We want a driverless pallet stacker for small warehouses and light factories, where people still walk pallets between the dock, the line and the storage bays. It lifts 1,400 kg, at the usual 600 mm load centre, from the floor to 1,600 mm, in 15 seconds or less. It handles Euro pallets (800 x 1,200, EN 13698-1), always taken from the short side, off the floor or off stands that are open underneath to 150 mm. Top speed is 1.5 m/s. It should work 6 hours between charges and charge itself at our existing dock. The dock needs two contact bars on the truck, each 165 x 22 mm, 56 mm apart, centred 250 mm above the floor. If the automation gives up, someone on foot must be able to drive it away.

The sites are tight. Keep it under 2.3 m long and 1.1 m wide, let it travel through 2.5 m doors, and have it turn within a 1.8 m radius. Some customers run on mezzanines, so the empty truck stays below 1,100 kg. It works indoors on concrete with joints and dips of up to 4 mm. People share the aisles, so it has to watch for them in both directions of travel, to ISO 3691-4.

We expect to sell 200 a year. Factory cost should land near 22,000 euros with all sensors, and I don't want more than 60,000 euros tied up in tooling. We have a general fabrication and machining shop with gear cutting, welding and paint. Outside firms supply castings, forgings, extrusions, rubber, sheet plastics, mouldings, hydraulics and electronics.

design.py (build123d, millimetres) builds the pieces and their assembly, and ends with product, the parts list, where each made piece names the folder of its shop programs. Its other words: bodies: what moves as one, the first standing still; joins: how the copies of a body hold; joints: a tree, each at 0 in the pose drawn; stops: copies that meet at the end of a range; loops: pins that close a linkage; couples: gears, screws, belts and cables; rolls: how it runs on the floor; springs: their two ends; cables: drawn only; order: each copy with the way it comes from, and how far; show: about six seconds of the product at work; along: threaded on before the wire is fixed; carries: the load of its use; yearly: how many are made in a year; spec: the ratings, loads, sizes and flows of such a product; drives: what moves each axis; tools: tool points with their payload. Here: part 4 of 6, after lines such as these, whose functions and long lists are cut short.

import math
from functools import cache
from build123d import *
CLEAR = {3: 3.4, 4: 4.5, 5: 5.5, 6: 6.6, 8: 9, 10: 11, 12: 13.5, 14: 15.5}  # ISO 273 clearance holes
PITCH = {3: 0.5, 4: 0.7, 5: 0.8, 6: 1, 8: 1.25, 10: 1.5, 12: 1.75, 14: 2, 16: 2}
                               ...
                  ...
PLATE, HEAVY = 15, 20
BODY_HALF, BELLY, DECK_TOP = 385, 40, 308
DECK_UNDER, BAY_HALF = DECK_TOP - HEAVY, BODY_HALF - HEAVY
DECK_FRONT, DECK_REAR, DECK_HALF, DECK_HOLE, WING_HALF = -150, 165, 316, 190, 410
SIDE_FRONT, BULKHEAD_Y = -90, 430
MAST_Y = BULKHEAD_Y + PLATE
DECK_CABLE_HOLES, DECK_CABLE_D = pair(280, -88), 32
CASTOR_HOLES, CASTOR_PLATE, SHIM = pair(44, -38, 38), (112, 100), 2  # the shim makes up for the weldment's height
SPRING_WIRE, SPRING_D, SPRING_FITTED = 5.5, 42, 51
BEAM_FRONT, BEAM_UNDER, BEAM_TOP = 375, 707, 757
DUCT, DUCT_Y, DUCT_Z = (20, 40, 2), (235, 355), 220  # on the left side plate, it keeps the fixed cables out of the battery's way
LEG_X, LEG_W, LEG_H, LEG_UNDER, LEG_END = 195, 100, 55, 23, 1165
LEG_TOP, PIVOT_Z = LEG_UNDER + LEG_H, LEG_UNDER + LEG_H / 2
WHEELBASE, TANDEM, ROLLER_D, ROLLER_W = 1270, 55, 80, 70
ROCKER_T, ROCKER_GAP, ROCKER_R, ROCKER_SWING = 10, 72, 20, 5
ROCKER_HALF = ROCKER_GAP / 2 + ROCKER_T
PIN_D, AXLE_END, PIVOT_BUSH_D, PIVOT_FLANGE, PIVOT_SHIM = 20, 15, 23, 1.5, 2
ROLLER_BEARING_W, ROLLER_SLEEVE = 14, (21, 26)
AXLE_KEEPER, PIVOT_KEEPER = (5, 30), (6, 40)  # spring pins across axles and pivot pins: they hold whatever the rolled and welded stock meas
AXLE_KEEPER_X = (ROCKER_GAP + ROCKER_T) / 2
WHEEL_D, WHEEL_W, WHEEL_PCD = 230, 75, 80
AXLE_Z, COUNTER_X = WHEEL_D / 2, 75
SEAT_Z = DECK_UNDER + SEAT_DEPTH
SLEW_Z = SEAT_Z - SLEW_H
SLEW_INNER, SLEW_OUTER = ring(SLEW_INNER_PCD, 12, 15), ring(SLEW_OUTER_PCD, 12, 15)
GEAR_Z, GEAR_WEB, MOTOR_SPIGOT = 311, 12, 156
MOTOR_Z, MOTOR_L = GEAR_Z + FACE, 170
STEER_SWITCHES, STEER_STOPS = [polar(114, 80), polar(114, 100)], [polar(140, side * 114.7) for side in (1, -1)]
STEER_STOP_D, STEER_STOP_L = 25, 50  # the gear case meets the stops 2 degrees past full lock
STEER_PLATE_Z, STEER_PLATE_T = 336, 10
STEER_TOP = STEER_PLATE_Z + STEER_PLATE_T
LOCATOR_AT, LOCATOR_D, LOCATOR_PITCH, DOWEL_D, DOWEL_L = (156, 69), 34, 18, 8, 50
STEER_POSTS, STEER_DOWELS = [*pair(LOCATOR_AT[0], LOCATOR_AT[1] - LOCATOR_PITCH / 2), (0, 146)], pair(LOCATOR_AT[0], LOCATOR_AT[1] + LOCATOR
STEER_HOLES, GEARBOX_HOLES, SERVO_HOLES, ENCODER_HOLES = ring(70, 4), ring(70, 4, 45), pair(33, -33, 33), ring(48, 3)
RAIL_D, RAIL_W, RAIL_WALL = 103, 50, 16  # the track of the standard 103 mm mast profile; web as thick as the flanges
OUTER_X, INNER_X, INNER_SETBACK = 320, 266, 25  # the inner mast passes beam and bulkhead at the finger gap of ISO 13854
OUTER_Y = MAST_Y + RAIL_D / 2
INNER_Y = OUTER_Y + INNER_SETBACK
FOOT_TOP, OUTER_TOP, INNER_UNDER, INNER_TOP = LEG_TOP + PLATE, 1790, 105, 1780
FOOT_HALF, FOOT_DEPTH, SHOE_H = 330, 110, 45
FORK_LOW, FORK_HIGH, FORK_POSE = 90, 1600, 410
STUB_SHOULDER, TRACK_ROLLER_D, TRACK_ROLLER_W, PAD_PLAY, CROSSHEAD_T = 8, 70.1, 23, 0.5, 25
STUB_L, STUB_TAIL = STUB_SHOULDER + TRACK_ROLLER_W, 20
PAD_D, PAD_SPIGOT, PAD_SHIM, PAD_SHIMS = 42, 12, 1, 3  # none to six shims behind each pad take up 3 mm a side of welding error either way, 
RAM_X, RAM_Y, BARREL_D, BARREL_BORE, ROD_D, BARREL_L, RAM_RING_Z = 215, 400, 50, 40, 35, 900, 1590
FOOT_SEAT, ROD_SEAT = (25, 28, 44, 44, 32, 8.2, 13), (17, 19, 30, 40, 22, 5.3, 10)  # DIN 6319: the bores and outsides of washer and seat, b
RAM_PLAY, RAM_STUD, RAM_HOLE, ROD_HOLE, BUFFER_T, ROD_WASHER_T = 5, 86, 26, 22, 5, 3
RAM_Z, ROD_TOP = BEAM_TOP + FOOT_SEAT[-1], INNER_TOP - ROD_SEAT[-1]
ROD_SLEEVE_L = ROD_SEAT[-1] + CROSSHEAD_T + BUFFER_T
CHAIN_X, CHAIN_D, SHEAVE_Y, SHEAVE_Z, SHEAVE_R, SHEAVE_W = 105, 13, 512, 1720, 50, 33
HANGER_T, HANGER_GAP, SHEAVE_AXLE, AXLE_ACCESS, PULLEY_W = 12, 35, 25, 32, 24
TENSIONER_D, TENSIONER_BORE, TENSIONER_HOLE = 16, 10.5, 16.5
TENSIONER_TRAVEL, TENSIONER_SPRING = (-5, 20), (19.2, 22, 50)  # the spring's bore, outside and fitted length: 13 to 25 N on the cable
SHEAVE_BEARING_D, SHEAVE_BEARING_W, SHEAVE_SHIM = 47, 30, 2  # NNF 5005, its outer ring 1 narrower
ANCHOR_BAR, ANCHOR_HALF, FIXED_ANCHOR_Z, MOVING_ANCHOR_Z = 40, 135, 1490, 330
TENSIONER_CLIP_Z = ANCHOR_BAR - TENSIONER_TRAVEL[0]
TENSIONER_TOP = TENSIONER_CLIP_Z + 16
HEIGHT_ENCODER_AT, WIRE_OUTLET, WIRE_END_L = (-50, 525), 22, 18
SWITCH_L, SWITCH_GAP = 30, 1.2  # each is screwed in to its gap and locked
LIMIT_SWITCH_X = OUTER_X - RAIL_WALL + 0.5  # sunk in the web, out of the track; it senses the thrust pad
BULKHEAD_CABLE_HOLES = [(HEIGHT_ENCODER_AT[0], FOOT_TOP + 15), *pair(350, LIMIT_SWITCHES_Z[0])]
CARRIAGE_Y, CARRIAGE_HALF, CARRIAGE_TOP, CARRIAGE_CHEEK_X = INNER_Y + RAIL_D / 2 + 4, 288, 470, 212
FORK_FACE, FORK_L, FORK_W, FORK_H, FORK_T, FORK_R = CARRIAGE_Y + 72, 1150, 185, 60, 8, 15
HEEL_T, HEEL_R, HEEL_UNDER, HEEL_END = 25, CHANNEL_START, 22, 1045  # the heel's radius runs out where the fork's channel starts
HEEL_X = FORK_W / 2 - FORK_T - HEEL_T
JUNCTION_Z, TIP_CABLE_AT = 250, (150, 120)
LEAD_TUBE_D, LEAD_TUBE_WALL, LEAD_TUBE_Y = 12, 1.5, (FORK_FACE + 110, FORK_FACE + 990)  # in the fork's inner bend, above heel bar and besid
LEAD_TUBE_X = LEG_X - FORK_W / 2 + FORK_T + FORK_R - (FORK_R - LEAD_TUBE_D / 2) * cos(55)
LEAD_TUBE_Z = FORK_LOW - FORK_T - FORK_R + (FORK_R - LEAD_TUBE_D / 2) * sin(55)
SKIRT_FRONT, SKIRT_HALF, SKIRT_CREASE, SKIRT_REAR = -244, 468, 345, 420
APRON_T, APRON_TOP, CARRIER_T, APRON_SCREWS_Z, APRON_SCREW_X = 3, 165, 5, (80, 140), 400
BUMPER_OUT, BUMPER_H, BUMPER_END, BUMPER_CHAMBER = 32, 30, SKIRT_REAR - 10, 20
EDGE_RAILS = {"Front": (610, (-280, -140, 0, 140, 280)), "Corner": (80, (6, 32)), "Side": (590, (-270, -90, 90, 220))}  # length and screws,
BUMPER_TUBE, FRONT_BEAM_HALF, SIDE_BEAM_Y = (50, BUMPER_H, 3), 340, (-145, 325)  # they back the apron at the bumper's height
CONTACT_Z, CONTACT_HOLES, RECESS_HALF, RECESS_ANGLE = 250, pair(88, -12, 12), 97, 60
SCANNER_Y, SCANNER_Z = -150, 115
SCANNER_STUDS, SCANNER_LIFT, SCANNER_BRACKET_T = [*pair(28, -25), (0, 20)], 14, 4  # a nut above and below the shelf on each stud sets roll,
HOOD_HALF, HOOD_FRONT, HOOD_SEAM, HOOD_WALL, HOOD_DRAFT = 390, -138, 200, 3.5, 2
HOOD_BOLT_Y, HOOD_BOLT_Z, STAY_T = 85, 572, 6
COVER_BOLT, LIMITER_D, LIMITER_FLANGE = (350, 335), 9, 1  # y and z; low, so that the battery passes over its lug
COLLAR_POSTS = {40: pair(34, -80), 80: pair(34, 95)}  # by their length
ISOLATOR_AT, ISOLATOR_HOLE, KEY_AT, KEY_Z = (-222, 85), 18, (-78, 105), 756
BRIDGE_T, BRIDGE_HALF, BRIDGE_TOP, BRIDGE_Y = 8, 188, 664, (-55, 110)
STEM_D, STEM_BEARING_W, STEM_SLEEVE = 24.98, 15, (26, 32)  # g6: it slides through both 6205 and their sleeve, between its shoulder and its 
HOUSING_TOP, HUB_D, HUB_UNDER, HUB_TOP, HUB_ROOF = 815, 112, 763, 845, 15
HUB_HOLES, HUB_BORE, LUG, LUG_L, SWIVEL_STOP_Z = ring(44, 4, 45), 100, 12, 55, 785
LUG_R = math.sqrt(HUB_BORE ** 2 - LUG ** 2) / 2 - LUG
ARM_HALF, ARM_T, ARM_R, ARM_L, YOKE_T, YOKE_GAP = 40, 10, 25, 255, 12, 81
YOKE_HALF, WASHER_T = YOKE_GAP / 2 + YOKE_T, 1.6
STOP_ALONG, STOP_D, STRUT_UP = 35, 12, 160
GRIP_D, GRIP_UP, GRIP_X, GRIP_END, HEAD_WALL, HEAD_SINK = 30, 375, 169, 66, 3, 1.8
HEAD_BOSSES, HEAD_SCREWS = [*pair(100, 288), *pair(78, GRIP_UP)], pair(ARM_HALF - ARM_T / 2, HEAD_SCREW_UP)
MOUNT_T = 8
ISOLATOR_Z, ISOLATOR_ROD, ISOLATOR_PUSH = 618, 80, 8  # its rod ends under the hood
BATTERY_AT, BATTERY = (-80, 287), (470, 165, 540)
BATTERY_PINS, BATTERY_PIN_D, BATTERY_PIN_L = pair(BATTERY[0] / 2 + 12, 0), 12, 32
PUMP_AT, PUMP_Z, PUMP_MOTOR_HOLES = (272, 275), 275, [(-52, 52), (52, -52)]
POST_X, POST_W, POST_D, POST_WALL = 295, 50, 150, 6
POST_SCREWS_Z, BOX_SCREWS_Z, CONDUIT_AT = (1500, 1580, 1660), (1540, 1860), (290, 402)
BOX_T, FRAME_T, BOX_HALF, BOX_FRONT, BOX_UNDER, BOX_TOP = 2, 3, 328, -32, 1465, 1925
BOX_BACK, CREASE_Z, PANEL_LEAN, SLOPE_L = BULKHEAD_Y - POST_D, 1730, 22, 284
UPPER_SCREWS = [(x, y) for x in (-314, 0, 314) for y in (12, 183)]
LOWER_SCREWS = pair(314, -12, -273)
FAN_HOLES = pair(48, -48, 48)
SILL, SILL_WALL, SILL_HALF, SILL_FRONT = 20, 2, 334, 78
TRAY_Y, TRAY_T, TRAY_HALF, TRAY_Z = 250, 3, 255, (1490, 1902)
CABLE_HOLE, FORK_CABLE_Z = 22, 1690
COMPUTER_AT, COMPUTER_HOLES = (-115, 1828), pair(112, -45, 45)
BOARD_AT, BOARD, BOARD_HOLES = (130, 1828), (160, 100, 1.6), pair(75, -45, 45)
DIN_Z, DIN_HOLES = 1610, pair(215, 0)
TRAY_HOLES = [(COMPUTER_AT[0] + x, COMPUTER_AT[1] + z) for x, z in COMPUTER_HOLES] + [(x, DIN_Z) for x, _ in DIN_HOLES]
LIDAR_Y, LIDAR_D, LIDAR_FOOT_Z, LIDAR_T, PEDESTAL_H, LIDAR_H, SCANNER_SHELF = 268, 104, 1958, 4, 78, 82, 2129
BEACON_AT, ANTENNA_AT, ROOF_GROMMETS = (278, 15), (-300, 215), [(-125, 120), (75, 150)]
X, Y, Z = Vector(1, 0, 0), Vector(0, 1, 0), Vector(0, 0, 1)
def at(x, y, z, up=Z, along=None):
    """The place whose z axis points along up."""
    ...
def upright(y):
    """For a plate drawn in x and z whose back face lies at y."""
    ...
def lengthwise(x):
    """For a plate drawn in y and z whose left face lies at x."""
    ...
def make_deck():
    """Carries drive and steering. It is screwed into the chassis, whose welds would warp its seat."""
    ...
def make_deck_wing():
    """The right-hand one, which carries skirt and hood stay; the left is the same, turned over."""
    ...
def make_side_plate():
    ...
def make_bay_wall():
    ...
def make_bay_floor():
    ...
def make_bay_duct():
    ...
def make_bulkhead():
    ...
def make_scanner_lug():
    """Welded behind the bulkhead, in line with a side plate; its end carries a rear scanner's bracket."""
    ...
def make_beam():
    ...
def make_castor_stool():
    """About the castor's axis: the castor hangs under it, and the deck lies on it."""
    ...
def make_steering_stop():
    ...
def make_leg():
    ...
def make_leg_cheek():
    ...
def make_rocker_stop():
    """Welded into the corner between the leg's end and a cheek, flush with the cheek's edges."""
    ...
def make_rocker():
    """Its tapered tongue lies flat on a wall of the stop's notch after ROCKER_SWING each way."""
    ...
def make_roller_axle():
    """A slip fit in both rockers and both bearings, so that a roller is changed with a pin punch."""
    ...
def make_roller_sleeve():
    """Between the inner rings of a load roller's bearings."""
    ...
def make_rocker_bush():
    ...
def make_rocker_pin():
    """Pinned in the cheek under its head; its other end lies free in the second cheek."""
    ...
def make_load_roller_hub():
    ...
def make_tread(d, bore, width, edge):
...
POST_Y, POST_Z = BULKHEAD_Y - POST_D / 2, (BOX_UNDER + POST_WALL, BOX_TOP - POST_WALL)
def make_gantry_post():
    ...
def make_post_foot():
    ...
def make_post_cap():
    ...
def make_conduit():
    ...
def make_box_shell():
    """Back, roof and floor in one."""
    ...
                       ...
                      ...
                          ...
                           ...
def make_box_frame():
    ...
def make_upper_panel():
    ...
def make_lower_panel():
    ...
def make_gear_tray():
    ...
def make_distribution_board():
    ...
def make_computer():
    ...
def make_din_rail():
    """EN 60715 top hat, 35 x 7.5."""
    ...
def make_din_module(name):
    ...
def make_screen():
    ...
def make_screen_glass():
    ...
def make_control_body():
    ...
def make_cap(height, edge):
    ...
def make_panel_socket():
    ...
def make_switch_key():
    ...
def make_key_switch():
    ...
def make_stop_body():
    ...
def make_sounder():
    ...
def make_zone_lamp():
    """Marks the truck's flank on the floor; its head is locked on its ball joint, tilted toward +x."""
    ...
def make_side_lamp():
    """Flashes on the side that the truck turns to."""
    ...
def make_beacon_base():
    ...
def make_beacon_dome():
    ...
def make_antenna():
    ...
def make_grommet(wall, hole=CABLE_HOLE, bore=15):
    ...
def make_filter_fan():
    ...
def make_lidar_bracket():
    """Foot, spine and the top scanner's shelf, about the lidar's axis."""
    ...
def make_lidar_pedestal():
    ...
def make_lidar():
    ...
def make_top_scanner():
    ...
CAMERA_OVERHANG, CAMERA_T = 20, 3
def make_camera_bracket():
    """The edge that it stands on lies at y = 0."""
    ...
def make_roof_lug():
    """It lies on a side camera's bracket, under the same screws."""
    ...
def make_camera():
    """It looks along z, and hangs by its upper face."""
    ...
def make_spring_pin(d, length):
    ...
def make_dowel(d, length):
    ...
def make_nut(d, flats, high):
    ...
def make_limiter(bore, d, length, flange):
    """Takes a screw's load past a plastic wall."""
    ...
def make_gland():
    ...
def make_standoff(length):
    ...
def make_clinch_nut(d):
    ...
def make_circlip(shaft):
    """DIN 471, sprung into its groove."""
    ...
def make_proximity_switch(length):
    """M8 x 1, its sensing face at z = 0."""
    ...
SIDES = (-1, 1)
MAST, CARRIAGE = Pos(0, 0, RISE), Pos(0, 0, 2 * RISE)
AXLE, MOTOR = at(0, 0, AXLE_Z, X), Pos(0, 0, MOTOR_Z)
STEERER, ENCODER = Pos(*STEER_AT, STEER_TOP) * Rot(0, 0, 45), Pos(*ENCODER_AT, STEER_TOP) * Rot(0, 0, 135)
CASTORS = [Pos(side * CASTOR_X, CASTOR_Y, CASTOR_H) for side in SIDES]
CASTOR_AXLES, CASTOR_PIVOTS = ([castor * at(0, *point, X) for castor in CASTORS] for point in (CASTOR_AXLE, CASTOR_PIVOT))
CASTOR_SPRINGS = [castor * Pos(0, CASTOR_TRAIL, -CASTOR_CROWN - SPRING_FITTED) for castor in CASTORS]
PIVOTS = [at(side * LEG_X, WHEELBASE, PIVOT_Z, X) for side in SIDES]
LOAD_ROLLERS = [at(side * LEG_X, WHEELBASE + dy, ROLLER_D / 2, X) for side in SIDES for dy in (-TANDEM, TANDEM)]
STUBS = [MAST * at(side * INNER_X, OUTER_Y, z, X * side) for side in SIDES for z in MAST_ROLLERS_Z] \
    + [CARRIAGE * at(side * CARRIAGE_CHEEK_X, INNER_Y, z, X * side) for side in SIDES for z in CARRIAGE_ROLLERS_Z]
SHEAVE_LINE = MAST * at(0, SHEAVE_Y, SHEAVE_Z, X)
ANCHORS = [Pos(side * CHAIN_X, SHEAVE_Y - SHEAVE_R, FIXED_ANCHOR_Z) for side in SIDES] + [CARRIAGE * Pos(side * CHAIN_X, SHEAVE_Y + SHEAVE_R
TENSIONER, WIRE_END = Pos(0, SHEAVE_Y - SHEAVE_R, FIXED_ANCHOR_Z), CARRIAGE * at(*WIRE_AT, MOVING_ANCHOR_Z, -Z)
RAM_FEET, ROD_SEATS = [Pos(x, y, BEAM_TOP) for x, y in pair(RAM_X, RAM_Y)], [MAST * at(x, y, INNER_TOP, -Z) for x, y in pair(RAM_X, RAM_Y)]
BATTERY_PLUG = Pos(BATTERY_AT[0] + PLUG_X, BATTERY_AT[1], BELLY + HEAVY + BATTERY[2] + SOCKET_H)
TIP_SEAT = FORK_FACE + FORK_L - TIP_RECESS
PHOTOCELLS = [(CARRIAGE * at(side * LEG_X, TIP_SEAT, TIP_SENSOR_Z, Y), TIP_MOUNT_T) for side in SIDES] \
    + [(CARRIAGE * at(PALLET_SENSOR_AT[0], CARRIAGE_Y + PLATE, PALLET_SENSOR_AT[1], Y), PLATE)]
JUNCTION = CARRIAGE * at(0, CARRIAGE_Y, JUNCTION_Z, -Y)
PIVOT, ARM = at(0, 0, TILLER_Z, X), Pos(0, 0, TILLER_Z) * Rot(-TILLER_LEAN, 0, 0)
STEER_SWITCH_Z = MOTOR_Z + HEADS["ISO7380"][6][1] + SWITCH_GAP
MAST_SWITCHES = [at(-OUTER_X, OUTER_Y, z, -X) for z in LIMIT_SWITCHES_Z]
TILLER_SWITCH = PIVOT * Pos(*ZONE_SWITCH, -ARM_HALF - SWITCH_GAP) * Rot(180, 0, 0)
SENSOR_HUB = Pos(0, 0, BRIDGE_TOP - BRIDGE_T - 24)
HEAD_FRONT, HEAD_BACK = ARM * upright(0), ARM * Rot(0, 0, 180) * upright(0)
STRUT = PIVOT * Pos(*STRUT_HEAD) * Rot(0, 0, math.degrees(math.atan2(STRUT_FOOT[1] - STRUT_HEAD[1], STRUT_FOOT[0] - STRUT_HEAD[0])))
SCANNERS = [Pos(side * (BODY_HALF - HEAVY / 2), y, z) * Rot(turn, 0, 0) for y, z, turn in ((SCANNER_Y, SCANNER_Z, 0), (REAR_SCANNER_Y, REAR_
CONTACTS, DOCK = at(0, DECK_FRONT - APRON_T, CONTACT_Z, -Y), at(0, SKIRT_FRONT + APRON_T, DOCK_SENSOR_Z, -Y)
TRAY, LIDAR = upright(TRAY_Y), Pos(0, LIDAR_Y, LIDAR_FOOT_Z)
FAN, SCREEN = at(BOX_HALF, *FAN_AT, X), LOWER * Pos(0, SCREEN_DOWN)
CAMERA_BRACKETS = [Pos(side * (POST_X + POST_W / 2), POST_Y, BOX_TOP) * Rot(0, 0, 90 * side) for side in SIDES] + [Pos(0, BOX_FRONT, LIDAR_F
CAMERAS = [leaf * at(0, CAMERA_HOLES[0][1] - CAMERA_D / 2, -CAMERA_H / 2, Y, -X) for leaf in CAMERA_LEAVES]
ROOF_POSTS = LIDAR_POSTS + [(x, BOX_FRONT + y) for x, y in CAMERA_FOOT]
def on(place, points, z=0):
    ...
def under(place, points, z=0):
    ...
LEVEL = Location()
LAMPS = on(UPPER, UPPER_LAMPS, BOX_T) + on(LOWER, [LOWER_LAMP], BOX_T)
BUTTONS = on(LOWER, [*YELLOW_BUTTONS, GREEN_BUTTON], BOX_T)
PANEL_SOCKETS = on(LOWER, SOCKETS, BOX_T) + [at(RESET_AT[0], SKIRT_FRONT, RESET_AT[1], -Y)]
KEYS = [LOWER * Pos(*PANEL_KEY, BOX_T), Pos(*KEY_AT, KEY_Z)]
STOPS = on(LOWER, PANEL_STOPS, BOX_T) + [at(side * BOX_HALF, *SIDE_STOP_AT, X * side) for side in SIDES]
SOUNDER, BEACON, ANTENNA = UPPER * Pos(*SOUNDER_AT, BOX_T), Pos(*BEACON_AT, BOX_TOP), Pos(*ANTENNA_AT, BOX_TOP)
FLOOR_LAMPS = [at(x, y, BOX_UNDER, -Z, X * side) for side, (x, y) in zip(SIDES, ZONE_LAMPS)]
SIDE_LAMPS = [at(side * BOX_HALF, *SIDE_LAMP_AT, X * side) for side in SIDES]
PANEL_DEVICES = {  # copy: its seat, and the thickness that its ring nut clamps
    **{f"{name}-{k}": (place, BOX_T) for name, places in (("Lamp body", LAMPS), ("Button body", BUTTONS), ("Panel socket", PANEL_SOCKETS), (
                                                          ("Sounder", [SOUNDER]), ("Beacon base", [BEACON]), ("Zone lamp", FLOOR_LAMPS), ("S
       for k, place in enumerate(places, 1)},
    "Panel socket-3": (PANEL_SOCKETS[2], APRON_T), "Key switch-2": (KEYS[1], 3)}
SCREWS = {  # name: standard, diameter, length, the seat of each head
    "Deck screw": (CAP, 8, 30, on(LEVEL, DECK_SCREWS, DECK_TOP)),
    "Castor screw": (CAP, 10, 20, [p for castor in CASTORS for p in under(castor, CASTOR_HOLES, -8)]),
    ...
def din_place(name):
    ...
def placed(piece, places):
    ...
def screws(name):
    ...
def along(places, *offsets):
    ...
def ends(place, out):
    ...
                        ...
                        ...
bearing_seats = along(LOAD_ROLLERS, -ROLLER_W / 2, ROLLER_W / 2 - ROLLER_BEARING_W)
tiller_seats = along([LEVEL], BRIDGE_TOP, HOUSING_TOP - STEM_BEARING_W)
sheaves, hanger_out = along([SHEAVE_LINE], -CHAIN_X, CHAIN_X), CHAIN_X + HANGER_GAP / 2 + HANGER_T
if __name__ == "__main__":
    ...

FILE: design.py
    rails, beam_z, beam_in = [place for _, place in edge_rail_places()], BELLY + BUMPER_H / 2, APRON_T + BUMPER_TUBE[0] / 2
    studs = [p for scanner in SCANNERS for p in on(scanner, SCANNER_STUDS, -SCANNER_LIFT)]
    assembly = Compound(children=[
        upright(MAST_Y) * make_bulkhead(),  # Bulkhead-1
        Pos(0, 0, BELLY) * make_bay_floor(),  # Bay floor-1
        *placed(make_dowel(BATTERY_PIN_D, BATTERY_PIN_L), on(Pos(*BATTERY_AT, BELLY), BATTERY_PINS)),  # Battery pin
        upright(DECK_REAR) * make_bay_wall(),  # Bay wall-1
        *placed(make_side_plate(), [lengthwise(-BODY_HALF), lengthwise(BAY_HALF)]),  # Side plate
        at(DUCT[0] / 2 - BAY_HALF, DUCT_Y[0], DUCT_Z, Y) * make_bay_duct(),  # Bay duct-1
        Pos(0, 0, DECK_UNDER) * make_deck(),  # Deck-1
        *placed(make_deck_wing(), [Pos(0, 0, DECK_TOP) * Rot(0, 180, 0), Pos(0, 0, DECK_UNDER)]),  # Deck wing
        *screws("Deck screw"),  # Deck screw
        LEVEL * make_beam(),  # Beam-1
        *placed(make_castor_stool(), along(CASTORS, SHIM)),  # Castor stool
        *placed(make_steering_stop(), on(LEVEL, STEER_STOPS, DECK_UNDER - STEER_STOP_L)),  # Steering stop
        upright(DECK_FRONT) * make_recess_plate(),  # Recess plate-1
        *placed(make_leg(), [at(side * LEG_X, MAST_Y, PIVOT_Z, Y) for side in SIDES]),  # Leg
        *placed(make_leg_cheek(), [lengthwise(side * LEG_X + dx) for side in SIDES for dx in (-LEG_W / 2 - PLATE, LEG_W / 2)]),  # Leg cheek
        *placed(make_rocker_stop(), [lengthwise(side * LEG_X + dx) * Pos(LEG_END, PIVOT_Z) for side in SIDES for dx in (-LEG_W / 2, LEG_W / 2 - ROCKER_T)]),  # Rocker stop
        *placed(make_mast_shoe(), [Pos(x, MAST_Y + FOOT_DEPTH / 2, LEG_TOP - SHOE_H / 2) for x in (-FOOT_HALF, LEG_X + LEG_W / 2)]),  # Mast shoe
        Pos(0, 0, LEG_TOP) * make_mast_foot(),  # Mast foot-1
        *placed(make_scanner_lug(), [lengthwise(-BODY_HALF), lengthwise(BAY_HALF)]),  # Scanner lug
        Pos(-OUTER_X, OUTER_Y, FOOT_TOP) * Rot(0, 0, 180) * make_outer_rail_left(),  # Outer rail left-1
        Pos(OUTER_X, OUTER_Y, FOOT_TOP) * make_outer_rail_right(),  # Outer rail right-1
        upright(MAST_Y) * make_outer_tie(),  # Outer tie-1
        *placed(make_ram_ring(), on(LEVEL, pair(RAM_X, RAM_Y), RAM_RING_Z)),  # Ram ring

        *placed(make_rocker(), along(PIVOTS, -ROCKER_HALF, ROCKER_GAP / 2)),  # Rocker
        *placed(make_rocker_bush(), [p for pivot in PIVOTS for p in ends(pivot, ROCKER_HALF)]),  # Rocker bush
        *placed(make_sleeve(20.1, 28, PIVOT_SHIM), [p for pivot in PIVOTS for p in ends(pivot, ROCKER_HALF + PIVOT_FLANGE)]),  # Rocker shim
        *placed(make_roller_axle(), LOAD_ROLLERS),  # Roller axle
        *placed(make_spring_pin(*AXLE_KEEPER), [p * Rot(90, 0, 0) for p in along(LOAD_ROLLERS, -AXLE_KEEPER_X, AXLE_KEEPER_X)]),  # Axle spring pin
        *placed(make_roller_sleeve(), along(LOAD_ROLLERS, ROLLER_BEARING_W - ROLLER_W / 2)),  # Roller sleeve
        *placed(make_load_roller_hub(), LOAD_ROLLERS),  # Load roller hub
        *placed(make_tread(ROLLER_D, 60, ROLLER_W, 4), LOAD_ROLLERS),  # Load roller tread
        *placed(make_sleeve(20, 28.6, ROLLER_BEARING_W), bearing_seats),  # Roller bearing inner ring
        *placed(make_sleeve(29.2, 47, ROLLER_BEARING_W), bearing_seats),  # Roller bearing outer ring
        *placed(make_sleeve(20.1, 28, (ROCKER_GAP - ROLLER_W) / 2), along(LOAD_ROLLERS, -ROCKER_GAP / 2, ROLLER_W / 2)),  # Roller spacer
        *placed(make_rocker_pin(), along(PIVOTS, -LEG_W / 2 - PLATE)),  # Rocker pin
        *placed(make_spring_pin(*PIVOT_KEEPER), [p * Rot(90, 0, 0) for p in along(PIVOTS, -(LEG_W + PLATE) / 2)]),  # Pivot spring pin
        *placed(make_castor_shim(), CASTORS),  # Castor shim
        *placed(make_castor_plate(), CASTORS),  # Castor plate
        *placed(make_castor_fork(), CASTORS),  # Castor fork
        *placed(make_castor_arm(), CASTORS),  # Castor arm
        *placed(make_sleeve(SPRING_D - 2 * SPRING_WIRE, SPRING_D, SPRING_FITTED), CASTOR_SPRINGS),  # Castor spring
        *placed(make_castor_wheel(), CASTOR_AXLES),  # Castor wheel
        *screws("Castor screw"),  # Castor screw

        Pos(0, 0, SLEW_Z) * make_slewing_outer_ring(),  # Slewing outer ring-1
        Pos(0, 0, SLEW_Z) * make_slewing_inner_ring(),  # Slewing inner ring-1
        *screws("Slewing ring screw"),  # Slewing ring screw
        Pos(0, 0, SEAT_Z) * make_ring_gear(),  # Ring gear-1
        *screws("Ring gear screw"),  # Ring gear screw
        *screws("Steering cam"),  # Steering cam
        LEVEL * make_gear_case(),  # Gear case-1

        LEVEL * make_input_pinion(),  # Input pinion-1
        Pos(COUNTER_X, 0) * make_countershaft(),  # Countershaft-1
        Pos(COUNTER_X, 0) * make_countershaft_bearings(),  # Countershaft bearings-1
        AXLE * make_wheel_shaft(),  # Wheel shaft-1
        AXLE * Pos(0, 0, 34) * make_taper_bearing(35, 62, 18),  # Wheel side taper bearing-1
        AXLE * Pos(0, 0, 100) * make_taper_bearing(25, 52, 16),  # Far side taper bearing-1
        AXLE * Pos(0, 0, 26) * make_sleeve(35.06, 62, 7),  # Wheel shaft seal-1
        AXLE * make_wheel_centre(),  # Drive wheel centre-1
        AXLE * make_tread(WHEEL_D, 184, WHEEL_W, 7),  # Drive tyre-1
        *screws("Wheel screw"),  # Wheel screw
        MOTOR * Rot(0, 0, -90) * make_motor_housing(),  # Traction motor housing-1
        MOTOR * make_motor_winding(),  # Traction motor stator-1
        MOTOR * make_motor_rotor(),  # Traction motor rotor-1
        *placed(make_sleeve(25.06, 52, 15), along([MOTOR], 0, MOTOR_L - 17)),  # Traction motor bearing
        MOTOR * Pos(0, 0, MOTOR_L + 0.1) * make_sleeve(20, 96, 9),  # Brake disc-1
        MOTOR * Pos(0, 0, MOTOR_L) * make_brake_body(),  # Brake magnet-1
        MOTOR * Pos(0, 0, MOTOR_L + 48) * make_motor_encoder(),  # Traction encoder-1
        *screws("Motor screw"),  # Motor screw
        Pos(0, 0, STEER_PLATE_Z) * make_steering_plate(),  # Steering plate-1
        Pos(*STEER_POSTS[2], DECK_TOP) * make_sleeve(8.4, 18, STEER_PLATE_Z - DECK_TOP),  # Steering plate spacer-1
        *placed(make_locating_post(), on(LEVEL, pair(*LOCATOR_AT), DECK_TOP)),  # Locating post
        *placed(make_dowel(DOWEL_D, DOWEL_L), on(LEVEL, STEER_DOWELS, STEER_TOP - DOWEL_L)),  # Steering dowel
        *screws("Steering plate screw"),  # Steering plate screw
        STEERER * make_steering_gearbox(),  # Steering gearbox-1
        STEERER * make_steering_output(),  # Steering output-1
        STEERER * make_steering_motor(),  # Steering motor-1
        STEERER * make_steering_rotor(),  # Steering rotor-1
        STEERER * make_sun_pinion(),  # Sun pinion-1
        *screws("Servo screw"),  # Servo screw
        STEERER * make_key(),  # Pinion key-1
        STEERER * Pos(0, 0, GEAR_Z - STEER_TOP) * make_steering_pinion(),  # Steering pinion-1
        STEERER * Pos(0, 0, GEAR_Z - STEER_TOP - 3) * make_sleeve(CLEAR[6], 28, 3),  # Pinion washer-1
        *screws("Pinion screw"),  # Pinion screw
        *screws("Gearbox screw"),  # Gearbox screw
        ENCODER * make_steering_encoder(),  # Steering encoder-1
        ENCODER * make_encoder_shaft(),  # Steering encoder shaft-1
        ENCODER * Pos(0, 0, GEAR_Z - STEER_TOP) * make_encoder_pinion(),  # Encoder pinion-1
        *screws("Pinion set screw"),  # Pinion set screw
        *screws("Encoder screw"),  # Encoder screw
        *placed(make_proximity_switch(SWITCH_L), on(LEVEL, STEER_SWITCHES, STEER_SWITCH_Z) + along(MAST_SWITCHES, LIMIT_SWITCH_X - OUTER_X)),  # Limit switch
        TILLER_SWITCH * make_proximity_switch(20),  # Tiller switch-1
        *placed(make_nut(8, 13, 4), on(LEVEL, STEER_SWITCHES, STEER_TOP) + MAST_SWITCHES + along([TILLER_SWITCH], YOKE_GAP / 2 + YOKE_T - ARM_HALF - SWITCH_GAP)),  # Switch nut

        MAST * Pos(-INNER_X, INNER_Y, INNER_UNDER) * Rot(0, 0, 180) * make_inner_rail_left(),  # Inner rail left-1
        MAST * Pos(INNER_X, INNER_Y, INNER_UNDER) * make_inner_rail_right(),  # Inner rail right-1
        MAST * upright(INNER_Y - RAIL_D / 2 + 12) * make_inner_tie(),  # Inner tie-1
        MAST * Pos(0, 0, INNER_TOP) * make_crosshead(),  # Crosshead-1
        *placed(make_hanger(), along([SHEAVE_LINE], -hanger_out, HANGER_GAP / 2 - CHAIN_X, CHAIN_X - HANGER_GAP / 2 - HANGER_T, hanger_out - HANGER_T)),  # Hanger
        SHEAVE_LINE * make_sheave_axle(),  # Sheave axle-1
        *placed(make_circlip(SHEAVE_AXLE), ends(SHEAVE_LINE, hanger_out + SHEAVE_SHIM + 0.15) + [Pos(0, 0, BRIDGE_TOP - 1.35)]),  # Shaft circlip
        *placed(make_sheave(), sheaves),  # Sheave
        *placed(make_sleeve(SHEAVE_AXLE, 36, SHEAVE_BEARING_W), along(sheaves, -SHEAVE_BEARING_W / 2)),  # Sheave bearing inner ring
        *placed(make_sleeve(36.1, SHEAVE_BEARING_D, SHEAVE_BEARING_W - 1), along(sheaves, (1 - SHEAVE_BEARING_W) / 2)),  # Sheave bearing outer ring
        *placed(make_sleeve(25.1, 35, SHEAVE_SHIM), [p for sheave in sheaves for p in ends(sheave, SHEAVE_BEARING_W / 2)] + ends(SHEAVE_LINE, hanger_out)),  # Sheave shim
        SHEAVE_LINE * make_cable_pulley(),  # Cable pulley-1
        *placed(make_pulley_spacer(), ends(SHEAVE_LINE, PULLEY_W / 2 + 0.3)),  # Pulley spacer
        *placed(make_roller_stub(), STUBS),  # Roller stub
        *placed(make_sleeve(35, 48, TRACK_ROLLER_W), along(STUBS, STUB_SHOULDER)),  # Mast roller inner ring
        *placed(make_track_roller(), along(STUBS, STUB_SHOULDER)),  # Mast roller
        *placed(make_pad_shim(), along(STUBS, *[STUB_L + k * PAD_SHIM for k in range(PAD_SHIMS)])),  # Pad shim
        *placed(make_thrust_pad(), along(STUBS, STUB_L + PAD_SHIMS * PAD_SHIM)),  # Thrust pad
        *screws("Carriage stop"),  # Carriage stop
        *placed(make_ball_seat(*FOOT_SEAT), RAM_FEET),  # Foot ball seat
        *placed(make_ball_washer(*FOOT_SEAT), RAM_FEET),  # Foot ball washer
        *placed(make_ram_barrel(), on(LEVEL, pair(RAM_X, RAM_Y), RAM_Z)),  # Cylinder barrel
        *placed(make_ram_rod(), on(MAST, pair(RAM_X, RAM_Y), RAM_Z)),  # Cylinder rod
        *placed(make_sleeve(24.5, 44, BUFFER_T), on(LEVEL, pair(RAM_X, RAM_Y), BEAM_UNDER - BUFFER_T)),  # Foot buffer
        *placed(make_nut(24, 36, 12), on(LEVEL, pair(RAM_X, RAM_Y), BEAM_UNDER - BUFFER_T - 12)),  # Cylinder nut
        *placed(make_ball_seat(*ROD_SEAT), ROD_SEATS),  # Rod ball seat
        *placed(make_ball_washer(*ROD_SEAT), ROD_SEATS),  # Rod ball washer
        *placed(make_sleeve(12.2, 16, ROD_SLEEVE_L), on(MAST, pair(RAM_X, RAM_Y), ROD_TOP)),  # Rod sleeve
        *placed(make_sleeve(16.5, 37, BUFFER_T), on(MAST, pair(RAM_X, RAM_Y), INNER_TOP + CROSSHEAD_T)),  # Rod buffer
        *placed(make_sleeve(13, 37, ROD_WASHER_T), on(MAST, pair(RAM_X, RAM_Y), ROD_TOP + ROD_SLEEVE_L)),  # Rod washer
        *screws("Rod screw"),  # Rod screw
        Pos(0, MAST_Y, FIXED_ANCHOR_Z) * make_fixed_anchor_bar(),  # Fixed anchor bar-1
        *screws("Anchor bar screw"),  # Anchor bar screw
        TENSIONER * make_cable_tensioner(),  # Cable tensioner-1
        TENSIONER * Pos(0, 0, -TENSIONER_SPRING[2]) * make_sleeve(*TENSIONER_SPRING),  # Tensioner spring-1
        TENSIONER * Pos(0, 0, TENSIONER_CLIP_Z) * make_circlip(TENSIONER_D),  # Tensioner circlip-1
        *placed(make_gland(), [TENSIONER * Pos(0, 0, TENSIONER_TOP), ANCHORS[2] * Pos(CHAIN_X, 0, ANCHOR_BAR)]),  # Cable gland
        *placed(make_chain_anchor(), ANCHORS),  # Chain anchor
        *placed(make_nut(14, 21, 7), along(ANCHORS, ANCHOR_BAR, -7, -14)),  # Anchor nut
        Pos(*HEIGHT_ENCODER_AT, FOOT_TOP) * make_height_encoder(),  # Height encoder-1
        *screws("Height encoder screw"),  # Height encoder screw
        WIRE_END * make_wire_end(),  # Wire end-1

        CARRIAGE * upright(CARRIAGE_Y + PLATE) * make_carriage_plate(),  # Carriage plate-1
        *placed(make_carriage_cheek(), [CARRIAGE * lengthwise(x) for x in (-CARRIAGE_CHEEK_X, CARRIAGE_CHEEK_X - HEAVY)]),  # Carriage cheek
        CARRIAGE * Pos(0, CARRIAGE_Y, MOVING_ANCHOR_Z) * make_moving_anchor_bar(),  # Moving anchor bar-1
        *placed(make_heel_bar(), [CARRIAGE * lengthwise(side * LEG_X + dx) for side in SIDES for dx in (-HEEL_X - HEEL_T, HEEL_X)]),  # Heel bar
        *placed(make_fork(), on(CARRIAGE, pair(LEG_X, FORK_FACE), FORK_LOW)),  # Fork
        *placed(make_lead_tube(), [CARRIAGE * at(side * LEAD_TUBE_X, LEAD_TUBE_Y[0], LEAD_TUBE_Z, Y) for side in SIDES]),  # Lead tube
        *placed(make_tip_sensor_plate(), [CARRIAGE * Pos(side * LEG_X, 0) * upright(TIP_SEAT) for side in SIDES]),  # Tip sensor plate
        *placed(make_photocell(), [place for place, _ in PHOTOCELLS]),  # Photocell
        *placed(make_nut(18, 24, 4), [place * Pos(0, 0, -t - 4) for place, t in PHOTOCELLS]),  # Photocell nut
        JUNCTION * make_junction_box(),  # Junction box-1
        *screws("Junction box screw"),  # Junction box screw

        Pos(*PUMP_AT, PUMP_Z) * make_pump_block(),  # Pump block-1
        Pos(*PUMP_AT, PUMP_Z) * make_pump_tank(),  # Oil tank-1
        Pos(*PUMP_AT, PUMP_Z) * make_pump_motor(),  # Pump motor-1
        Pos(*PUMP_AT, PUMP_Z) * make_tank_clamp(),  # Tank clamp-1
        *screws("Pump motor screw"),  # Pump motor screw
        *screws("Pump screw"),  # Pump screw
        Pos(*BATTERY_AT, BELLY + HEAVY) * make_battery(),  # Battery-1
        BATTERY_PLUG * make_battery_plug(),  # Battery plug-1
        LEVEL * make_battery_stay(),  # Battery stay-1
        *screws("Battery screw"),  # Battery screw
        LEVEL * make_tiller_bridge(),  # Tiller bridge-1
        LEVEL * make_bridge_leg(),  # Bridge leg-1
        *screws("Bridge screw"),  # Bridge screw
        lengthwise(-BRIDGE_HALF - MOUNT_T) * make_contactor_plate(),  # Contactor plate-1
        lengthwise(BRIDGE_HALF) * make_controller_plate(),  # Controller plate-1
        *screws("Mounting plate screw"),  # Mounting plate screw
        device_place("Traction controller") * make_device("Traction controller"),  # Traction controller-1
        device_place("Steering controller") * make_device("Steering controller"),  # Steering controller-1
        device_place("Chassis IO module") * make_io_module(),  # Chassis IO module-1
        device_place("Fuse holder") * make_device("Fuse holder"),  # Fuse holder-1
        device_place("Main contactor") * make_device("Main contactor"),  # Main contactor-1
        device_place("Charge contactor") * make_device("Charge contactor"),  # Charge contactor-1
        device_place("Converter") * make_device("Converter"),  # Converter-1
        device_place("Fuse block") * make_device("Fuse block"),  # Fuse block-1
        *screws("Device screw"),  # Device screw
        Pos(*ISOLATOR_AT, ISOLATOR_Z) * make_isolator(),  # Isolator-1
        Pos(*ISOLATOR_AT, ISOLATOR_Z) * make_isolator_rod(),  # Isolator rod-1
        Pos(*ISOLATOR_AT, ISOLATOR_Z + ISOLATOR_ROD) * make_isolator_knob(),  # Isolator knob-1
        *screws("Isolator screw"),  # Isolator screw
        LEVEL * make_drip_tray(),  # Drip tray-1
        *screws("Drip tray screw"),  # Drip tray screw

        Pos(0, 0, BRIDGE_TOP) * make_tiller_housing(),  # Tiller housing-1
        *screws("Housing screw"),  # Housing screw
        *screws("Swivel stop"),  # Swivel stop
        *placed(make_sleeve(25, 33.6, STEM_BEARING_W), tiller_seats),  # Stem bearing inner ring
        *placed(make_sleeve(34.2, 52, STEM_BEARING_W), tiller_seats),  # Stem bearing outer ring
        Pos(0, 0, BRIDGE_TOP + STEM_BEARING_W) * make_stem_sleeve(),  # Stem sleeve-1
        Pos(0, 0, HOUSING_TOP) * make_tiller_stem(),  # Tiller stem-1
        Pos(0, 0, BRIDGE_TOP - BRIDGE_T) * make_tiller_sensor(),  # Tiller sensor-1
        SENSOR_HUB * make_tiller_sensor_hub(),  # Tiller sensor hub-1
        *screws("Sensor set screw"),  # Sensor set screw
        *screws("Tiller sensor screw"),  # Tiller sensor screw
        Pos(0, 0, HUB_UNDER) * make_tiller_hub(),  # Tiller hub-1
        Pos(0, -LUG_R - LUG / 2, HUB_TOP - HUB_ROOF) * make_swivel_lug(),  # Swivel lug-1
        *screws("Hub screw"),  # Hub screw
        *placed(make_yoke_cheek(), along([PIVOT], -YOKE_GAP / 2 - YOKE_T, YOKE_GAP / 2)),  # Yoke cheek
        PIVOT * make_tiller_pin(),  # Tiller pin-1
        PIVOT * Pos(*UP_STOP) * make_tiller_stop_pin(),  # Tiller stop pin-1
        PIVOT * Pos(*STRUT_FOOT) * make_strut_foot_pin(),  # Strut foot pin-1
        PIVOT * Pos(*STRUT_HEAD) * make_strut_head_pin(),  # Strut head pin-1
        *placed(make_circlip(16), ends(PIVOT, YOKE_HALF + 0.25)),  # Tiller circlip
        *placed(make_circlip(STOP_D), ends(PIVOT * Pos(*UP_STOP), YOKE_HALF + 0.25)),  # Stop circlip
        *placed(make_circlip(8), ends(PIVOT * Pos(*STRUT_FOOT), YOKE_HALF + WASHER_T + 0.25) + ends(PIVOT * Pos(*STRUT_HEAD), ARM_HALF + 0.25)),  # Strut circlip
        *placed(make_sleeve(8.4, 16, WASHER_T), ends(PIVOT * Pos(*STRUT_FOOT), YOKE_HALF)),  # Strut washer
        *placed(make_foot_sleeve(), ends(PIVOT * Pos(*STRUT_FOOT), 3.15)),  # Strut foot sleeve
        *placed(make_head_sleeve(), ends(PIVOT * Pos(*STRUT_HEAD), 3.15)),  # Strut head sleeve
        STRUT * make_strut_tube(),  # Gas spring tube-1
        STRUT * make_strut_rod(),  # Gas spring rod-1
        *placed(make_arm_cheek(), [ARM * lengthwise(x) for x in (-ARM_HALF, ARM_HALF - ARM_T)]),  # Arm cheek
        *placed(make_sleeve(16.06, 18, ARM_T), along([PIVOT], -ARM_HALF, ARM_HALF - ARM_T)),  # Arm bush
        ARM * upright(ARM_R) * make_arm_back(),  # Arm back-1
        ARM * upright(-ARM_R) * make_arm_cover(),  # Arm cover-1
        *screws("Arm cover screw"),  # Arm cover screw
        *placed(make_grip_core(), [HEAD_BACK, HEAD_FRONT]),  # Grip core
        HEAD_FRONT * make_head_front(),  # Head front-1
        HEAD_BACK * make_head_back(),  # Head back-1
        *placed(make_limiter(6.2, 8, HEAD_WALL, 11.2), on(HEAD_BACK, HEAD_SCREWS, ARM_R)),  # Head sleeve
        *screws("Head screw"),  # Head screw
        *screws("Shell screw"),  # Shell screw
        *screws("Module screw"),  # Module screw
        ARM * make_tiller_module(),  # Tiller module-1
        ARM * make_belly_button(),  # Belly button-1
        *placed(make_throttle(), [ARM * Rot(0, 0, 180), ARM]),  # Throttle
        ARM * at(0, -39, 286, -Y) * make_tiller_display(),  # Tiller display-1

        *placed(make_scanner_bracket(), [scanner * Pos(0, SIDE_FRONT - SCANNER_Y, -SCANNER_LIFT) for scanner in SCANNERS]),  # Scanner bracket
        *screws("Scanner bracket screw"),  # Scanner bracket screw
        *placed(make_safety_scanner(), SCANNERS[:2]),  # Safety scanner
        *placed(make_rear_scanner(), SCANNERS[2:]),  # Rear scanner
        *screws("Scanner screw"),  # Scanner screw
        *placed(make_nut(5, 8, 4.7), along(studs, 0) + along(studs, -SCANNER_BRACKET_T - 4.7)),  # Scanner nut
        Pos(0, 0, BELLY - CARRIER_T) * make_bumper_carrier(),  # Bumper carrier-1
        at(0, SKIRT_FRONT + beam_in, beam_z, X, -Y) * make_front_beam(),  # Front beam-1
        *placed(make_side_beam(), [at(side * (SKIRT_HALF - beam_in), 0, beam_z, Y, X * side) for side in SIDES]),  # Side beam
        *placed(make_apron_tab(), along(apron_tab_places(), -APRON_T - 6)),  # Apron tab
        *screws("Carrier screw"),  # Carrier screw
        LEVEL * make_apron(),  # Apron-1
        *screws("Apron screw"),  # Apron screw
        rails[0] * make_front_edge_rail(),  # Front edge rail-1
        *placed(make_corner_edge_rail(), rails[1:3]),  # Corner edge rail
        *placed(make_side_edge_rail(), rails[3:]),  # Side edge rail
        *screws("Edge rail screw"),  # Edge rail screw
        Pos(0, 0, BELLY) * make_bumper(),  # Bumper-1
        DOCK * make_dock_sensor(),  # Dock sensor-1
        *screws("Dock sensor screw"),  # Dock sensor screw
        CONTACTS * make_contact_block(),  # Contact block-1
        *placed(make_contact(165, 22), on(CONTACTS, [(0, -28), (0, 28)], 28)),  # Charging bar
        *placed(make_contact(50, 14), on(CONTACTS, pair(32, 0), 28)),  # Signal pad
        *screws("Contact block screw"),  # Contact block screw
        LEVEL * make_skirt(),  # Skirt-1
        *screws("Skirt screw"),  # Skirt screw
        corner_lamp_place(-1).location * make_corner_lamp(-1),  # Corner lamp left-1
        corner_lamp_place(1).location * make_corner_lamp(1),  # Corner lamp right-1
        *placed(make_hood_stay(), [Pos(0, HOOD_BOLT_Y) * Rot(0, 0, turn) for turn in (180, 0)]),  # Hood stay
        *screws("Stay screw"),  # Stay screw
        LEVEL * make_hood(),  # Hood-1
        *screws("Hood screw"),  # Hood screw
        *placed(make_standoff(40), on(LEVEL, COLLAR_POSTS[40], BRIDGE_TOP)),  # Front collar post
        *placed(make_standoff(80), on(LEVEL, COLLAR_POSTS[80], BRIDGE_TOP)),  # Rear collar post
        LEVEL * make_collar(),  # Collar-1
        *screws("Collar screw"),  # Collar screw
        LEVEL * make_battery_cover(),  # Battery cover-1
        *placed(make_cover_lug(), along([hood_bolt_place(side, *COVER_BOLT) for side in SIDES], -HOOD_WALL - STAY_T - 0.02)),  # Cover lug
        *placed(make_limiter(6.2, LIMITER_D - 0.05, HOOD_WALL, 15), along(SCREWS["Hood screw"][3] + SCREWS["Cover screw"][3], -HOOD_WALL - LIMITER_FLANGE)),  # Hood sleeve
        *screws("Cover screw"),  # Cover screw
        upright(BEAM_FRONT) * make_cover_clamp(),  # Cover clamp-1
        *screws("Cover clamp screw"),  # Cover clamp screw

        *placed(make_conduit(), on(LEVEL, pair(*CONDUIT_AT), BEAM_TOP)),  # Conduit
        *placed(make_gantry_post(), on(LEVEL, pair(POST_X, POST_Y))),  # Gantry post
        *placed(make_post_foot(), [Pos(-POST_X, POST_Y, BOX_UNDER), Pos(POST_X, POST_Y, POST_Z[0]) * Rot(0, 180, 0)]),  # Post foot
        *placed(make_post_cap(), on(LEVEL, pair(POST_X, POST_Y), POST_Z[1])),  # Post cap
        *screws("Post screw"),  # Post screw
        LEVEL * make_box_shell(),  # Box shell-1
        LEVEL * make_gear_tray(),  # Gear tray-1
        lengthwise(-BOX_HALF) * make_box_side_left(),  # Box side left-1
        lengthwise(BOX_HALF - BOX_T) * make_box_side_right(),  # Box side right-1
        UPPER * make_box_frame(),  # Box frame-1
        at(-SILL_HALF, SILL_FRONT + SILL / 2, BOX_UNDER - SILL / 2, X) * make_front_sill(),  # Front sill-1
        *placed(make_side_sill(), [at(side * (SILL_HALF - SILL / 2), SILL_FRONT + SILL, BOX_UNDER - SILL / 2, Y) for side in SIDES]),  # Side sill
        *screws("Box screw"),  # Box screw
        *placed(make_clinch_nut(5), under(LEVEL, ROOF_POSTS, BOX_TOP - BOX_T) + under(TRAY, TRAY_HOLES, -TRAY_T) + under(CONTACTS, CONTACT_HOLES, -APRON_T)),  # Clinch nut
        *placed(make_clinch_nut(4), under(FAN, FAN_HOLES, -BOX_T) + under(UPPER, UPPER_SCREWS, -FRAME_T) + under(LOWER, LOWER_SCREWS, -FRAME_T)),  # Panel clinch nut
        *placed(make_sleeve(3, 4.2, 10), on(TRAY * Pos(*BOARD_AT), BOARD_HOLES, -3)),  # Standoff
        TRAY * Pos(*BOARD_AT, 7) * make_distribution_board(),  # Distribution board-1

        *screws("Board screw"),  # Board screw
        TRAY * Pos(*COMPUTER_AT) * make_computer(),  # Navigation computer-1
        TRAY * Pos(0, DIN_Z) * make_din_rail(),  # DIN rail-1
        *screws("Tray screw"),  # Tray screw
        din_place("Safety controller") * make_din_module("Safety controller"),  # Safety controller-1
        din_place("Ethernet switch") * make_din_module("Ethernet switch"),  # Ethernet switch-1
        din_place("Terminal row") * make_din_module("Terminal row"),  # Terminal row-1
        FAN * make_filter_fan(),  # Filter fan-1
        *screws("Fan screw"),  # Fan screw
        UPPER * make_upper_panel(),  # Upper panel-1
        LOWER * make_lower_panel(),  # Lower panel-1
        *screws("Panel screw"),  # Panel screw
        SCREEN * make_screen(),  # Screen-1
        SCREEN * make_screen_glass(),  # Screen glass-1
        *screws("Screen screw"),  # Screen screw
        *placed(make_control_body(), LAMPS),  # Lamp body
        *placed(make_cap(10, 8), LAMPS),  # Lamp lens
        *placed(make_control_body(), BUTTONS),  # Button body
        *placed(make_cap(3, 1.5), BUTTONS[:2]),  # Yellow button
        BUTTONS[2] * make_cap(3, 1.5),  # Green button-1
        *placed(make_panel_socket(), PANEL_SOCKETS),  # Panel socket
        *placed(make_key_switch(), KEYS),  # Key switch
        *placed(make_switch_key(), KEYS),  # Switch key
        *placed(make_stop_body(), STOPS),  # Stop body
        *placed(make_mushroom(36), along(STOPS, 10)),  # Stop head
        SOUNDER * make_sounder(),  # Sounder-1
        BEACON * make_beacon_base(),  # Beacon base-1
        BEACON * make_beacon_dome(),  # Beacon dome-1
        *placed(make_zone_lamp(), FLOOR_LAMPS),  # Zone lamp
        *placed(make_side_lamp(), SIDE_LAMPS),  # Side lamp
        ANTENNA * make_antenna(),  # Antenna-1
        *placed(make_sleeve(22, 29, 6), [place * Pos(0, 0, -t - 6) for place, t in PANEL_DEVICES.values()]),  # Ring nut
        *placed(make_grommet(BOX_T), on(LEVEL, ROOF_GROMMETS, BOX_TOP) + [at(0, BOX_BACK, FORK_CABLE_Z, Y)]),  # Grommet
        *placed(make_grommet(PLATE), on(upright(BULKHEAD_Y), BULKHEAD_CABLE_HOLES) + on(CARRIAGE * upright(CARRIAGE_Y), pair(*TIP_CABLE_AT))),  # Plate grommet
        *placed(make_grommet(HEAVY, DECK_CABLE_D, 28), on(LEVEL, DECK_CABLE_HOLES, DECK_TOP)),  # Deck grommet
        TRAY * Pos(0, FORK_CABLE_Z) * make_grommet(TRAY_T),  # Tray grommet-1
        *placed(make_grommet(BOX_T + POST_WALL), on(upright(BOX_BACK - BOX_T), pair(POST_X, POST_SCREWS_Z[1]))),  # Post grommet
        *placed(make_sleeve(5.3, 14, LIDAR_FOOT_Z - BOX_TOP), on(LEVEL, ROOF_POSTS, BOX_TOP)),  # Roof spacer
        *screws("Roof screw"),  # Roof screw
        LIDAR * make_lidar_bracket(),  # Lidar bracket-1
        LIDAR * Pos(0, 0, LIDAR_T) * make_lidar_pedestal(),  # Lidar pedestal-1
        *screws("Pedestal screw"),  # Pedestal screw
        LIDAR * Pos(0, 0, LIDAR_T + PEDESTAL_H) * make_lidar(),  # Lidar-1
        LIDAR * Pos(0, 0, LIDAR_T + PEDESTAL_H + 24) * make_sleeve(80, LIDAR_D - 1, 42),  # Lidar window-1
        *screws("Lidar screw"),  # Lidar screw
        Pos(0, LIDAR_Y, SCANNER_SHELF + LIDAR_T) * make_top_scanner(),  # Top scanner-1
        *screws("Top scanner screw"),  # Top scanner screw
        *placed(make_camera_bracket(), CAMERA_BRACKETS),  # Camera bracket
        *placed(make_roof_lug(), along(CAMERA_BRACKETS[:2], CAMERA_T)),  # Roof lug
        *screws("Camera bracket screw"),  # Camera bracket screw
        *placed(make_camera(), CAMERAS),  # Depth camera
        *screws("Camera screw"),  # Camera screw
    ])


# ---------------------------------------------------------------- pieces

S355, S235, DC01, C45 = "structural steel S355", "mild steel S235", "steel DC01", "steel C45"
BLACK, ZINC, GREY, DARK = "#17181a paint", "zinc steel", "grey plastic", "black plastic"
MADE = {  # material and finish: pieces
    (S355, BLACK): ["Bulkhead", "Bay floor", "Bay wall", "Side plate", "Deck", "Deck wing", "Beam", "Castor stool", "Steering stop", "Leg", "Leg cheek", "Rocker stop", "Mast shoe", "Mast foot", "Outer rail left",
                    "Outer rail right", "Outer tie", "Ram ring", "Rocker", "Inner rail left", "Inner rail right", "Inner tie", "Crosshead", "Hanger", "Roller stub", "Fixed anchor bar",
                    "Carriage plate", "Carriage cheek", "Moving anchor bar", "Heel bar", "Fork", "Tip sensor plate", "Scanner lug"],
    (S235, BLACK): ["Recess plate", "Tiller bridge", "Bridge leg", "Tiller hub", "Swivel lug", "Yoke cheek", "Arm cheek", "Arm back", "Scanner bracket", "Bumper carrier", "Apron tab", "Apron", "Hood stay",
                    "Cover lug", "Cover clamp", "Battery stay", "Gantry post", "Post foot", "Post cap", "Front sill", "Side sill", "Lidar bracket", "Camera bracket",
                    "Bay duct", "Lead tube", "Front beam", "Side beam", "Grip core", "Roof lug"],
    (DC01, BLACK): ["Box shell", "Gear tray", "Box side left", "Box side right", "Box frame"],
    (DC01, "#26272a paint"): ["Skirt", "Arm cover"],
    (DC01, ZINC): ["Pad shim", "Drip tray"],
    (DC01, "#b8250c paint"): ["Upper panel", "Lower panel"],
    (S235, ZINC): ["Castor shim", "Steering plate", "Locating post", "Tiller housing", "Pulley spacer", "Strut head sleeve"],
    (C45, "blackened steel"): ["Roller axle", "Rocker pin", "Ring gear", "Sheave axle", "Sheave", "Tiller stem", "Tiller pin", "Tiller stop pin", "Strut foot pin",
                               "Strut head pin", "Strut foot sleeve", "Cable tensioner"],
    (S235, "blackened steel"): ["Roller sleeve", "Stem sleeve"],
    ("alloy steel 42CrMo4", "blackened steel"): ["Steering pinion"],
    ("phosphor bronze", "bronze"): ["Thrust pad"],
    ("acetal (POM)", "white plastic"): ["Encoder pinion", "Cable pulley"],
    ("aluminium 5052-H32", "aluminium"): ["Contactor plate", "Controller plate"],
    ("aluminium 6061-T6", BLACK): ["Lidar pedestal"],
    ("aluminium 6063-T6", BLACK): [f"{kind} edge rail" for kind in EDGE_RAILS],
    ("ABS", "#d80f0a plastic"): ["Hood", "Battery cover"],
    ("ABS", "#b9bcc0 paint"): ["Collar"],
    ("PA6-GF30", "#202123 plastic"): ["Head front", "Head back"],
    ("FR4", "green"): ["Distribution board"],
}


def tapped(d, points, z0, z1):
    return [{"male": False, "d": d, "pitch": PITCH[d], "from": [x, y, z0], "to": [x, y, z1]} for x, y in points]


def thread(d, pitch, z0, z1, male=True):
    return [{"male": male, "d": d, "pitch": pitch, "from": [0, 0, z0], "to": [0, 0, z1]}]


NECK = thread(22, 1.5, 0, -16)
STEEL, IRON, ALU, NYLON = "steel", "cast iron", "aluminium", "PA6"
BOUGHT = {  # as sold: {piece: material, finish, grams, threads}
    "load roller 80 x 70, polyurethane on steel, for two 6204": {"Load roller hub": (STEEL, ZINC, 760), "Load roller tread": ("polyurethane", "#a8281c plastic", 180)},
    "shim ring 20 x 28 x 1, steel, DIN 988": {"Roller spacer": (STEEL, "ground steel", 2.4)},
    "shim ring 20 x 28 x 2, steel, DIN 988": {"Rocker shim": (STEEL, "ground steel", 4.7)},
    "shim ring 25 x 35 x 2, steel, DIN 988": {"Sheave shim": (STEEL, "ground steel", 7.4)},
    "flanged composite bush 20 x 23 x 11.5, flange 30": {"Rocker bush": (STEEL, ZINC, 12)},
    "shaft circlip DIN 471 8 x 0.8, groove 7.6 x 0.9": {"Strut circlip": ("spring steel", "blackened steel", 0.2)},
    "shaft circlip DIN 471 12 x 1, groove 11.5 x 1.1": {"Stop circlip": ("spring steel", "blackened steel", 0.5)},
    "shaft circlip DIN 471 16 x 1, groove 15.2 x 1.1": {"Tiller circlip": ("spring steel", "blackened steel", 0.7)},
    "shaft circlip DIN 471 16 x 1, groove 15.2 x 1.1, stainless": {"Tensioner circlip": ("stainless steel", "stainless steel", 0.7)},
    "coiled spring pin ISO 8750 5 x 30": {"Axle spring pin": ("spring steel", "blackened steel", 3)},
    "coiled spring pin ISO 8750 6 x 40": {"Pivot spring pin": ("spring steel", "blackened steel", 5.5)},
    "shaft circlip DIN 471 25 x 1.2, groove 23.9 x 1.3": {"Shaft circlip": ("spring steel", "blackened steel", 1.9)},
    "spring-loaded swivel castor, 100 x 42 polyurethane, 400 kg on its stop; compression spring 5.5 x 42, 4 active coils, free length 63.5, 48 N/mm": {
        "Castor plate": (STEEL, BLACK, 850), "Castor fork": (STEEL, BLACK, 1450), "Castor arm": (STEEL, BLACK, 850), "Castor spring": ("spring steel", "blackened steel", 130),
        "Castor wheel": ("polyurethane", "#2a2622 plastic", 1000)},
    "sealed crossed roller bearing 115 x 240 x 28, 12 counterbored holes in each ring, static 135 kN": {
        "Slewing outer ring": ("bearing steel", "ground steel", 3970), "Slewing inner ring": ("bearing steel", "ground steel", 3200)},
    "wheel gearbox, helical and spiral bevel reducer 25:1, 450 N m peak, oil filled": {
        "Gear case": (IRON, BLACK, 9500, tapped(8, SLEW_INNER, SLEW_Z, SLEW_Z - 12)), "Input pinion": (STEEL, "ground steel", 280), "Countershaft": (STEEL, "ground steel", 1450),
        "Countershaft bearings": ("bearing steel", "ground steel", 280), "Wheel side taper bearing": ("bearing steel", "ground steel", 230),
        "Far side taper bearing": ("bearing steel", "ground steel", 150), "Wheel shaft seal": ("rubber NBR", "black rubber", 20),
        "Wheel shaft": (STEEL, "ground steel", 2800, tapped(12, ring(WHEEL_PCD, 5), 6, 22))},
    "drive wheel 230 x 75, polyurethane on cast iron, 1000 kg": {"Drive wheel centre": (IRON, "dark grey paint", 5200), "Drive tyre": ("polyurethane", "#2a2622 plastic", 1300)},
    "AC traction motor 24 V 1.5 kW 3100 rpm, with spring-applied brake 16 N m and two-channel encoder": {
        "Traction motor housing": (ALU, "aluminium", 3600), "Traction motor stator": ("copper", "copper", 7800), "Traction motor rotor": (STEEL, "ground steel", 5100),
        "Traction motor bearing": ("bearing steel", "ground steel", 130), "Brake disc": (STEEL, "blackened steel", 255), "Brake magnet": (STEEL, ZINC, 2340), "Traction encoder": (ALU, DARK, 180)},
    "spacer sleeve 8.4 x 18 x 28": {"Steering plate spacer": (STEEL, ZINC, 43)},
    "planetary gearbox 40:1, frame 80, 110 N m": {
        "Steering gearbox": (STEEL, "blackened steel", 1800, tapped(6, GEARBOX_HOLES, 0, 12) + tapped(5, SERVO_HOLES, 104, 90)), "Steering output": (STEEL, "ground steel", 800, thread(6, 1, -34.5, -18, False)),
        "Sun pinion": (STEEL, "ground steel", 110)},
    "servo motor 24 V 400 W 3000 rpm with encoder": {"Steering motor": (ALU, BLACK, 1000), "Steering rotor": (STEEL, "ground steel", 500)},
    "shaft end washer 6.6 x 28 x 3": {"Pinion washer": (STEEL, ZINC, 14)},
    "parallel key DIN 6885 6 x 6 x 18": {"Pinion key": (STEEL, "ground steel", 5)},
    "absolute multiturn encoder 58 mm, CANopen, 24 V": {"Steering encoder": (ALU, "aluminium", 260, tapped(4, ENCODER_HOLES, 0, 8)), "Steering encoder shaft": (STEEL, "ground steel", 40)},
    "inductive proximity switch M8 x 1 x 30, flush, 3 mm range on all metals, 24 V": {"Limit switch": (STEEL, "stainless steel", 12, thread(8, 1, 0, SWITCH_L))},
    "inductive proximity switch M8 x 1 x 20, 2.5 mm range, 24 V": {"Tiller switch": (STEEL, "blackened steel", 10, thread(8, 1, 0, 20))},
    "sealed full-complement cylindrical roller bearing NNF 5005, 25 x 47 x 30, static 65 kN": {
        "Sheave bearing inner ring": ("bearing steel", "ground steel", 100), "Sheave bearing outer ring": ("bearing steel", "ground steel", 130)},
    "wrapped bush 16 x 18 x 10": {"Arm bush": ("bronze", "bronze", 4)},
    "mast roller bearing 35 x 70.1 x 23, sealed": {"Mast roller inner ring": ("bearing steel", "ground steel", 160), "Mast roller": ("bearing steel", "blackened steel", 370)},
    "single-acting hydraulic lift cylinder 40/35 x 755, 200 bar, with rod seal, wiper and burst valve": {
        "Cylinder barrel": (STEEL, BLACK, 5800, thread(24, 3, 26 - RAM_STUD, -RAM_STUD)), "Cylinder rod": (STEEL, "blackened steel", 7300, tapped(12, [(0, 0)], ROD_TOP - RAM_Z, ROD_TOP - RAM_Z - 26))},
    "spherical washer and conical seat DIN 6319 C 25 and D 28, hardened": {"Foot ball washer": (STEEL, "blackened steel", 42), "Foot ball seat": (STEEL, "blackened steel", 55)},
    "spherical washer and conical seat DIN 6319 C 17 and G 19, hardened": {"Rod ball washer": (STEEL, "blackened steel", 13), "Rod ball seat": (STEEL, "blackened steel", 55)},
    "rubber washer 24.5 x 44 x 5, NBR 70 Shore A": {"Foot buffer": ("rubber NBR", "black rubber", 7)},
    "rubber washer 16.5 x 37 x 5, NBR 70 Shore A": {"Rod buffer": ("rubber NBR", "black rubber", 6)},
    "spacer sleeve 12.2 x 16 x 40": {"Rod sleeve": (STEEL, ZINC, 26)},
    "large washer ISO 7093 13 x 37 x 3": {"Rod washer": (STEEL, ZINC, 22)},
    "compression spring 1.4 x 22, 10 active coils, free length 85, 0.45 N/mm": {"Tensioner spring": ("spring steel", ZINC, 9)},
    "swaged stud terminal M6 for 1 mm wire rope": {"Wire end": ("stainless steel", "stainless steel", 7, thread(6, 1, 0, -9))},
    "thin nut M24": {"Cylinder nut": (STEEL, ZINC, 60, thread(24, 3, 0, 12, False))},
    "chain anchor bolt M14 for leaf chain LH0844": {"Chain anchor": (STEEL, "blackened steel", 180, thread(14, 2, -24, ANCHOR_BAR + 22))},
    "thin nut M14": {"Anchor nut": (STEEL, ZINC, 12, thread(14, 2, 0, 7, False))},
    "draw-wire encoder 2 m, CANopen, 24 V": {"Height encoder": (ALU, "aluminium", 450)},
    "photoelectric sensor M18, 24 V": {"Photocell": (NYLON, DARK, 40, thread(18, 1, 0, -42))},
    "sensor nut M18 x 1": {"Photocell nut": ("brass", "nickel", 6, thread(18, 1, 0, 4, False))},
    "sensor junction box, 4 x M12": {"Junction box": (NYLON, GREY, 160)},
    "valve block with gear pump 2.7 cm3, relief valve 190 bar, check valve, proportional lowering valve 24 V and filler breather": {
        "Pump block": (ALU, "aluminium", 4800, [{"male": False, "d": 10, "pitch": 1.5, "from": [BAY_HALF - PUMP_AT[0], y, 0], "to": [BAY_HALF - PUMP_AT[0] - 22, y, 0]} for y in (-35, 35)]
                       + tapped(8, PUMP_MOTOR_HOLES, 28, 10))},
    "hydraulic tank 3 l, filled": {"Oil tank": ("HDPE", "white plastic", 2800)},
    "worm-drive hose clamp 110 to 130": {"Tank clamp": ("stainless steel", "stainless steel", 50)},
    "DC pump motor 24 V 3 kW 3000 rpm with start contactor": {"Pump motor": (STEEL, BLACK, 14500)},
    "lithium iron phosphate battery 24 V 210 Ah, 300 A peak, with BMS protection and thermistors, a socket for the truck and one for a charger": {
        "Battery": (STEEL, "#2a4a80 paint", 80000, [{"male": False, "d": 8, "pitch": PITCH[8], "from": [-BATTERY[0] / 2, y, z], "to": [16 - BATTERY[0] / 2, y, z]} for y, z in BATTERY_SIDE_HOLES])},
    "battery plug 320 A, two power and four signal poles, keyed, with latch and handle": {"Battery plug": (NYLON, GREY, 420)},
    "AC traction controller 24 V 200 A, CAN, with brake output": {"Traction controller": (ALU, DARK, 1700)},
    "servo steering controller 24 V 50 A, CAN": {"Steering controller": (ALU, DARK, 600)},
    "safety I/O module 24 V, CAN, with contactor, valve and lamp outputs, 28 keyed M8 sockets": {"Chassis IO module": (NYLON, "yellow plastic", 450)},
    "fuse holder with fuse 250 A": {"Fuse holder": (NYLON, DARK, 220)},
    "three-way fuse block with fuses 125 A, 50 A and 15 A": {"Fuse block": (NYLON, DARK, 190)},
    "DC contactor 24 V 250 A with mirror contact": {"Main contactor": (NYLON, DARK, 750)},
    "DC contactor 24 V 150 A": {"Charge contactor": (NYLON, DARK, 600)},
    "DC/DC converter 24 V to 24 V 10 A, fused, with remote on/off input": {"Converter": (ALU, "aluminium", 800)},
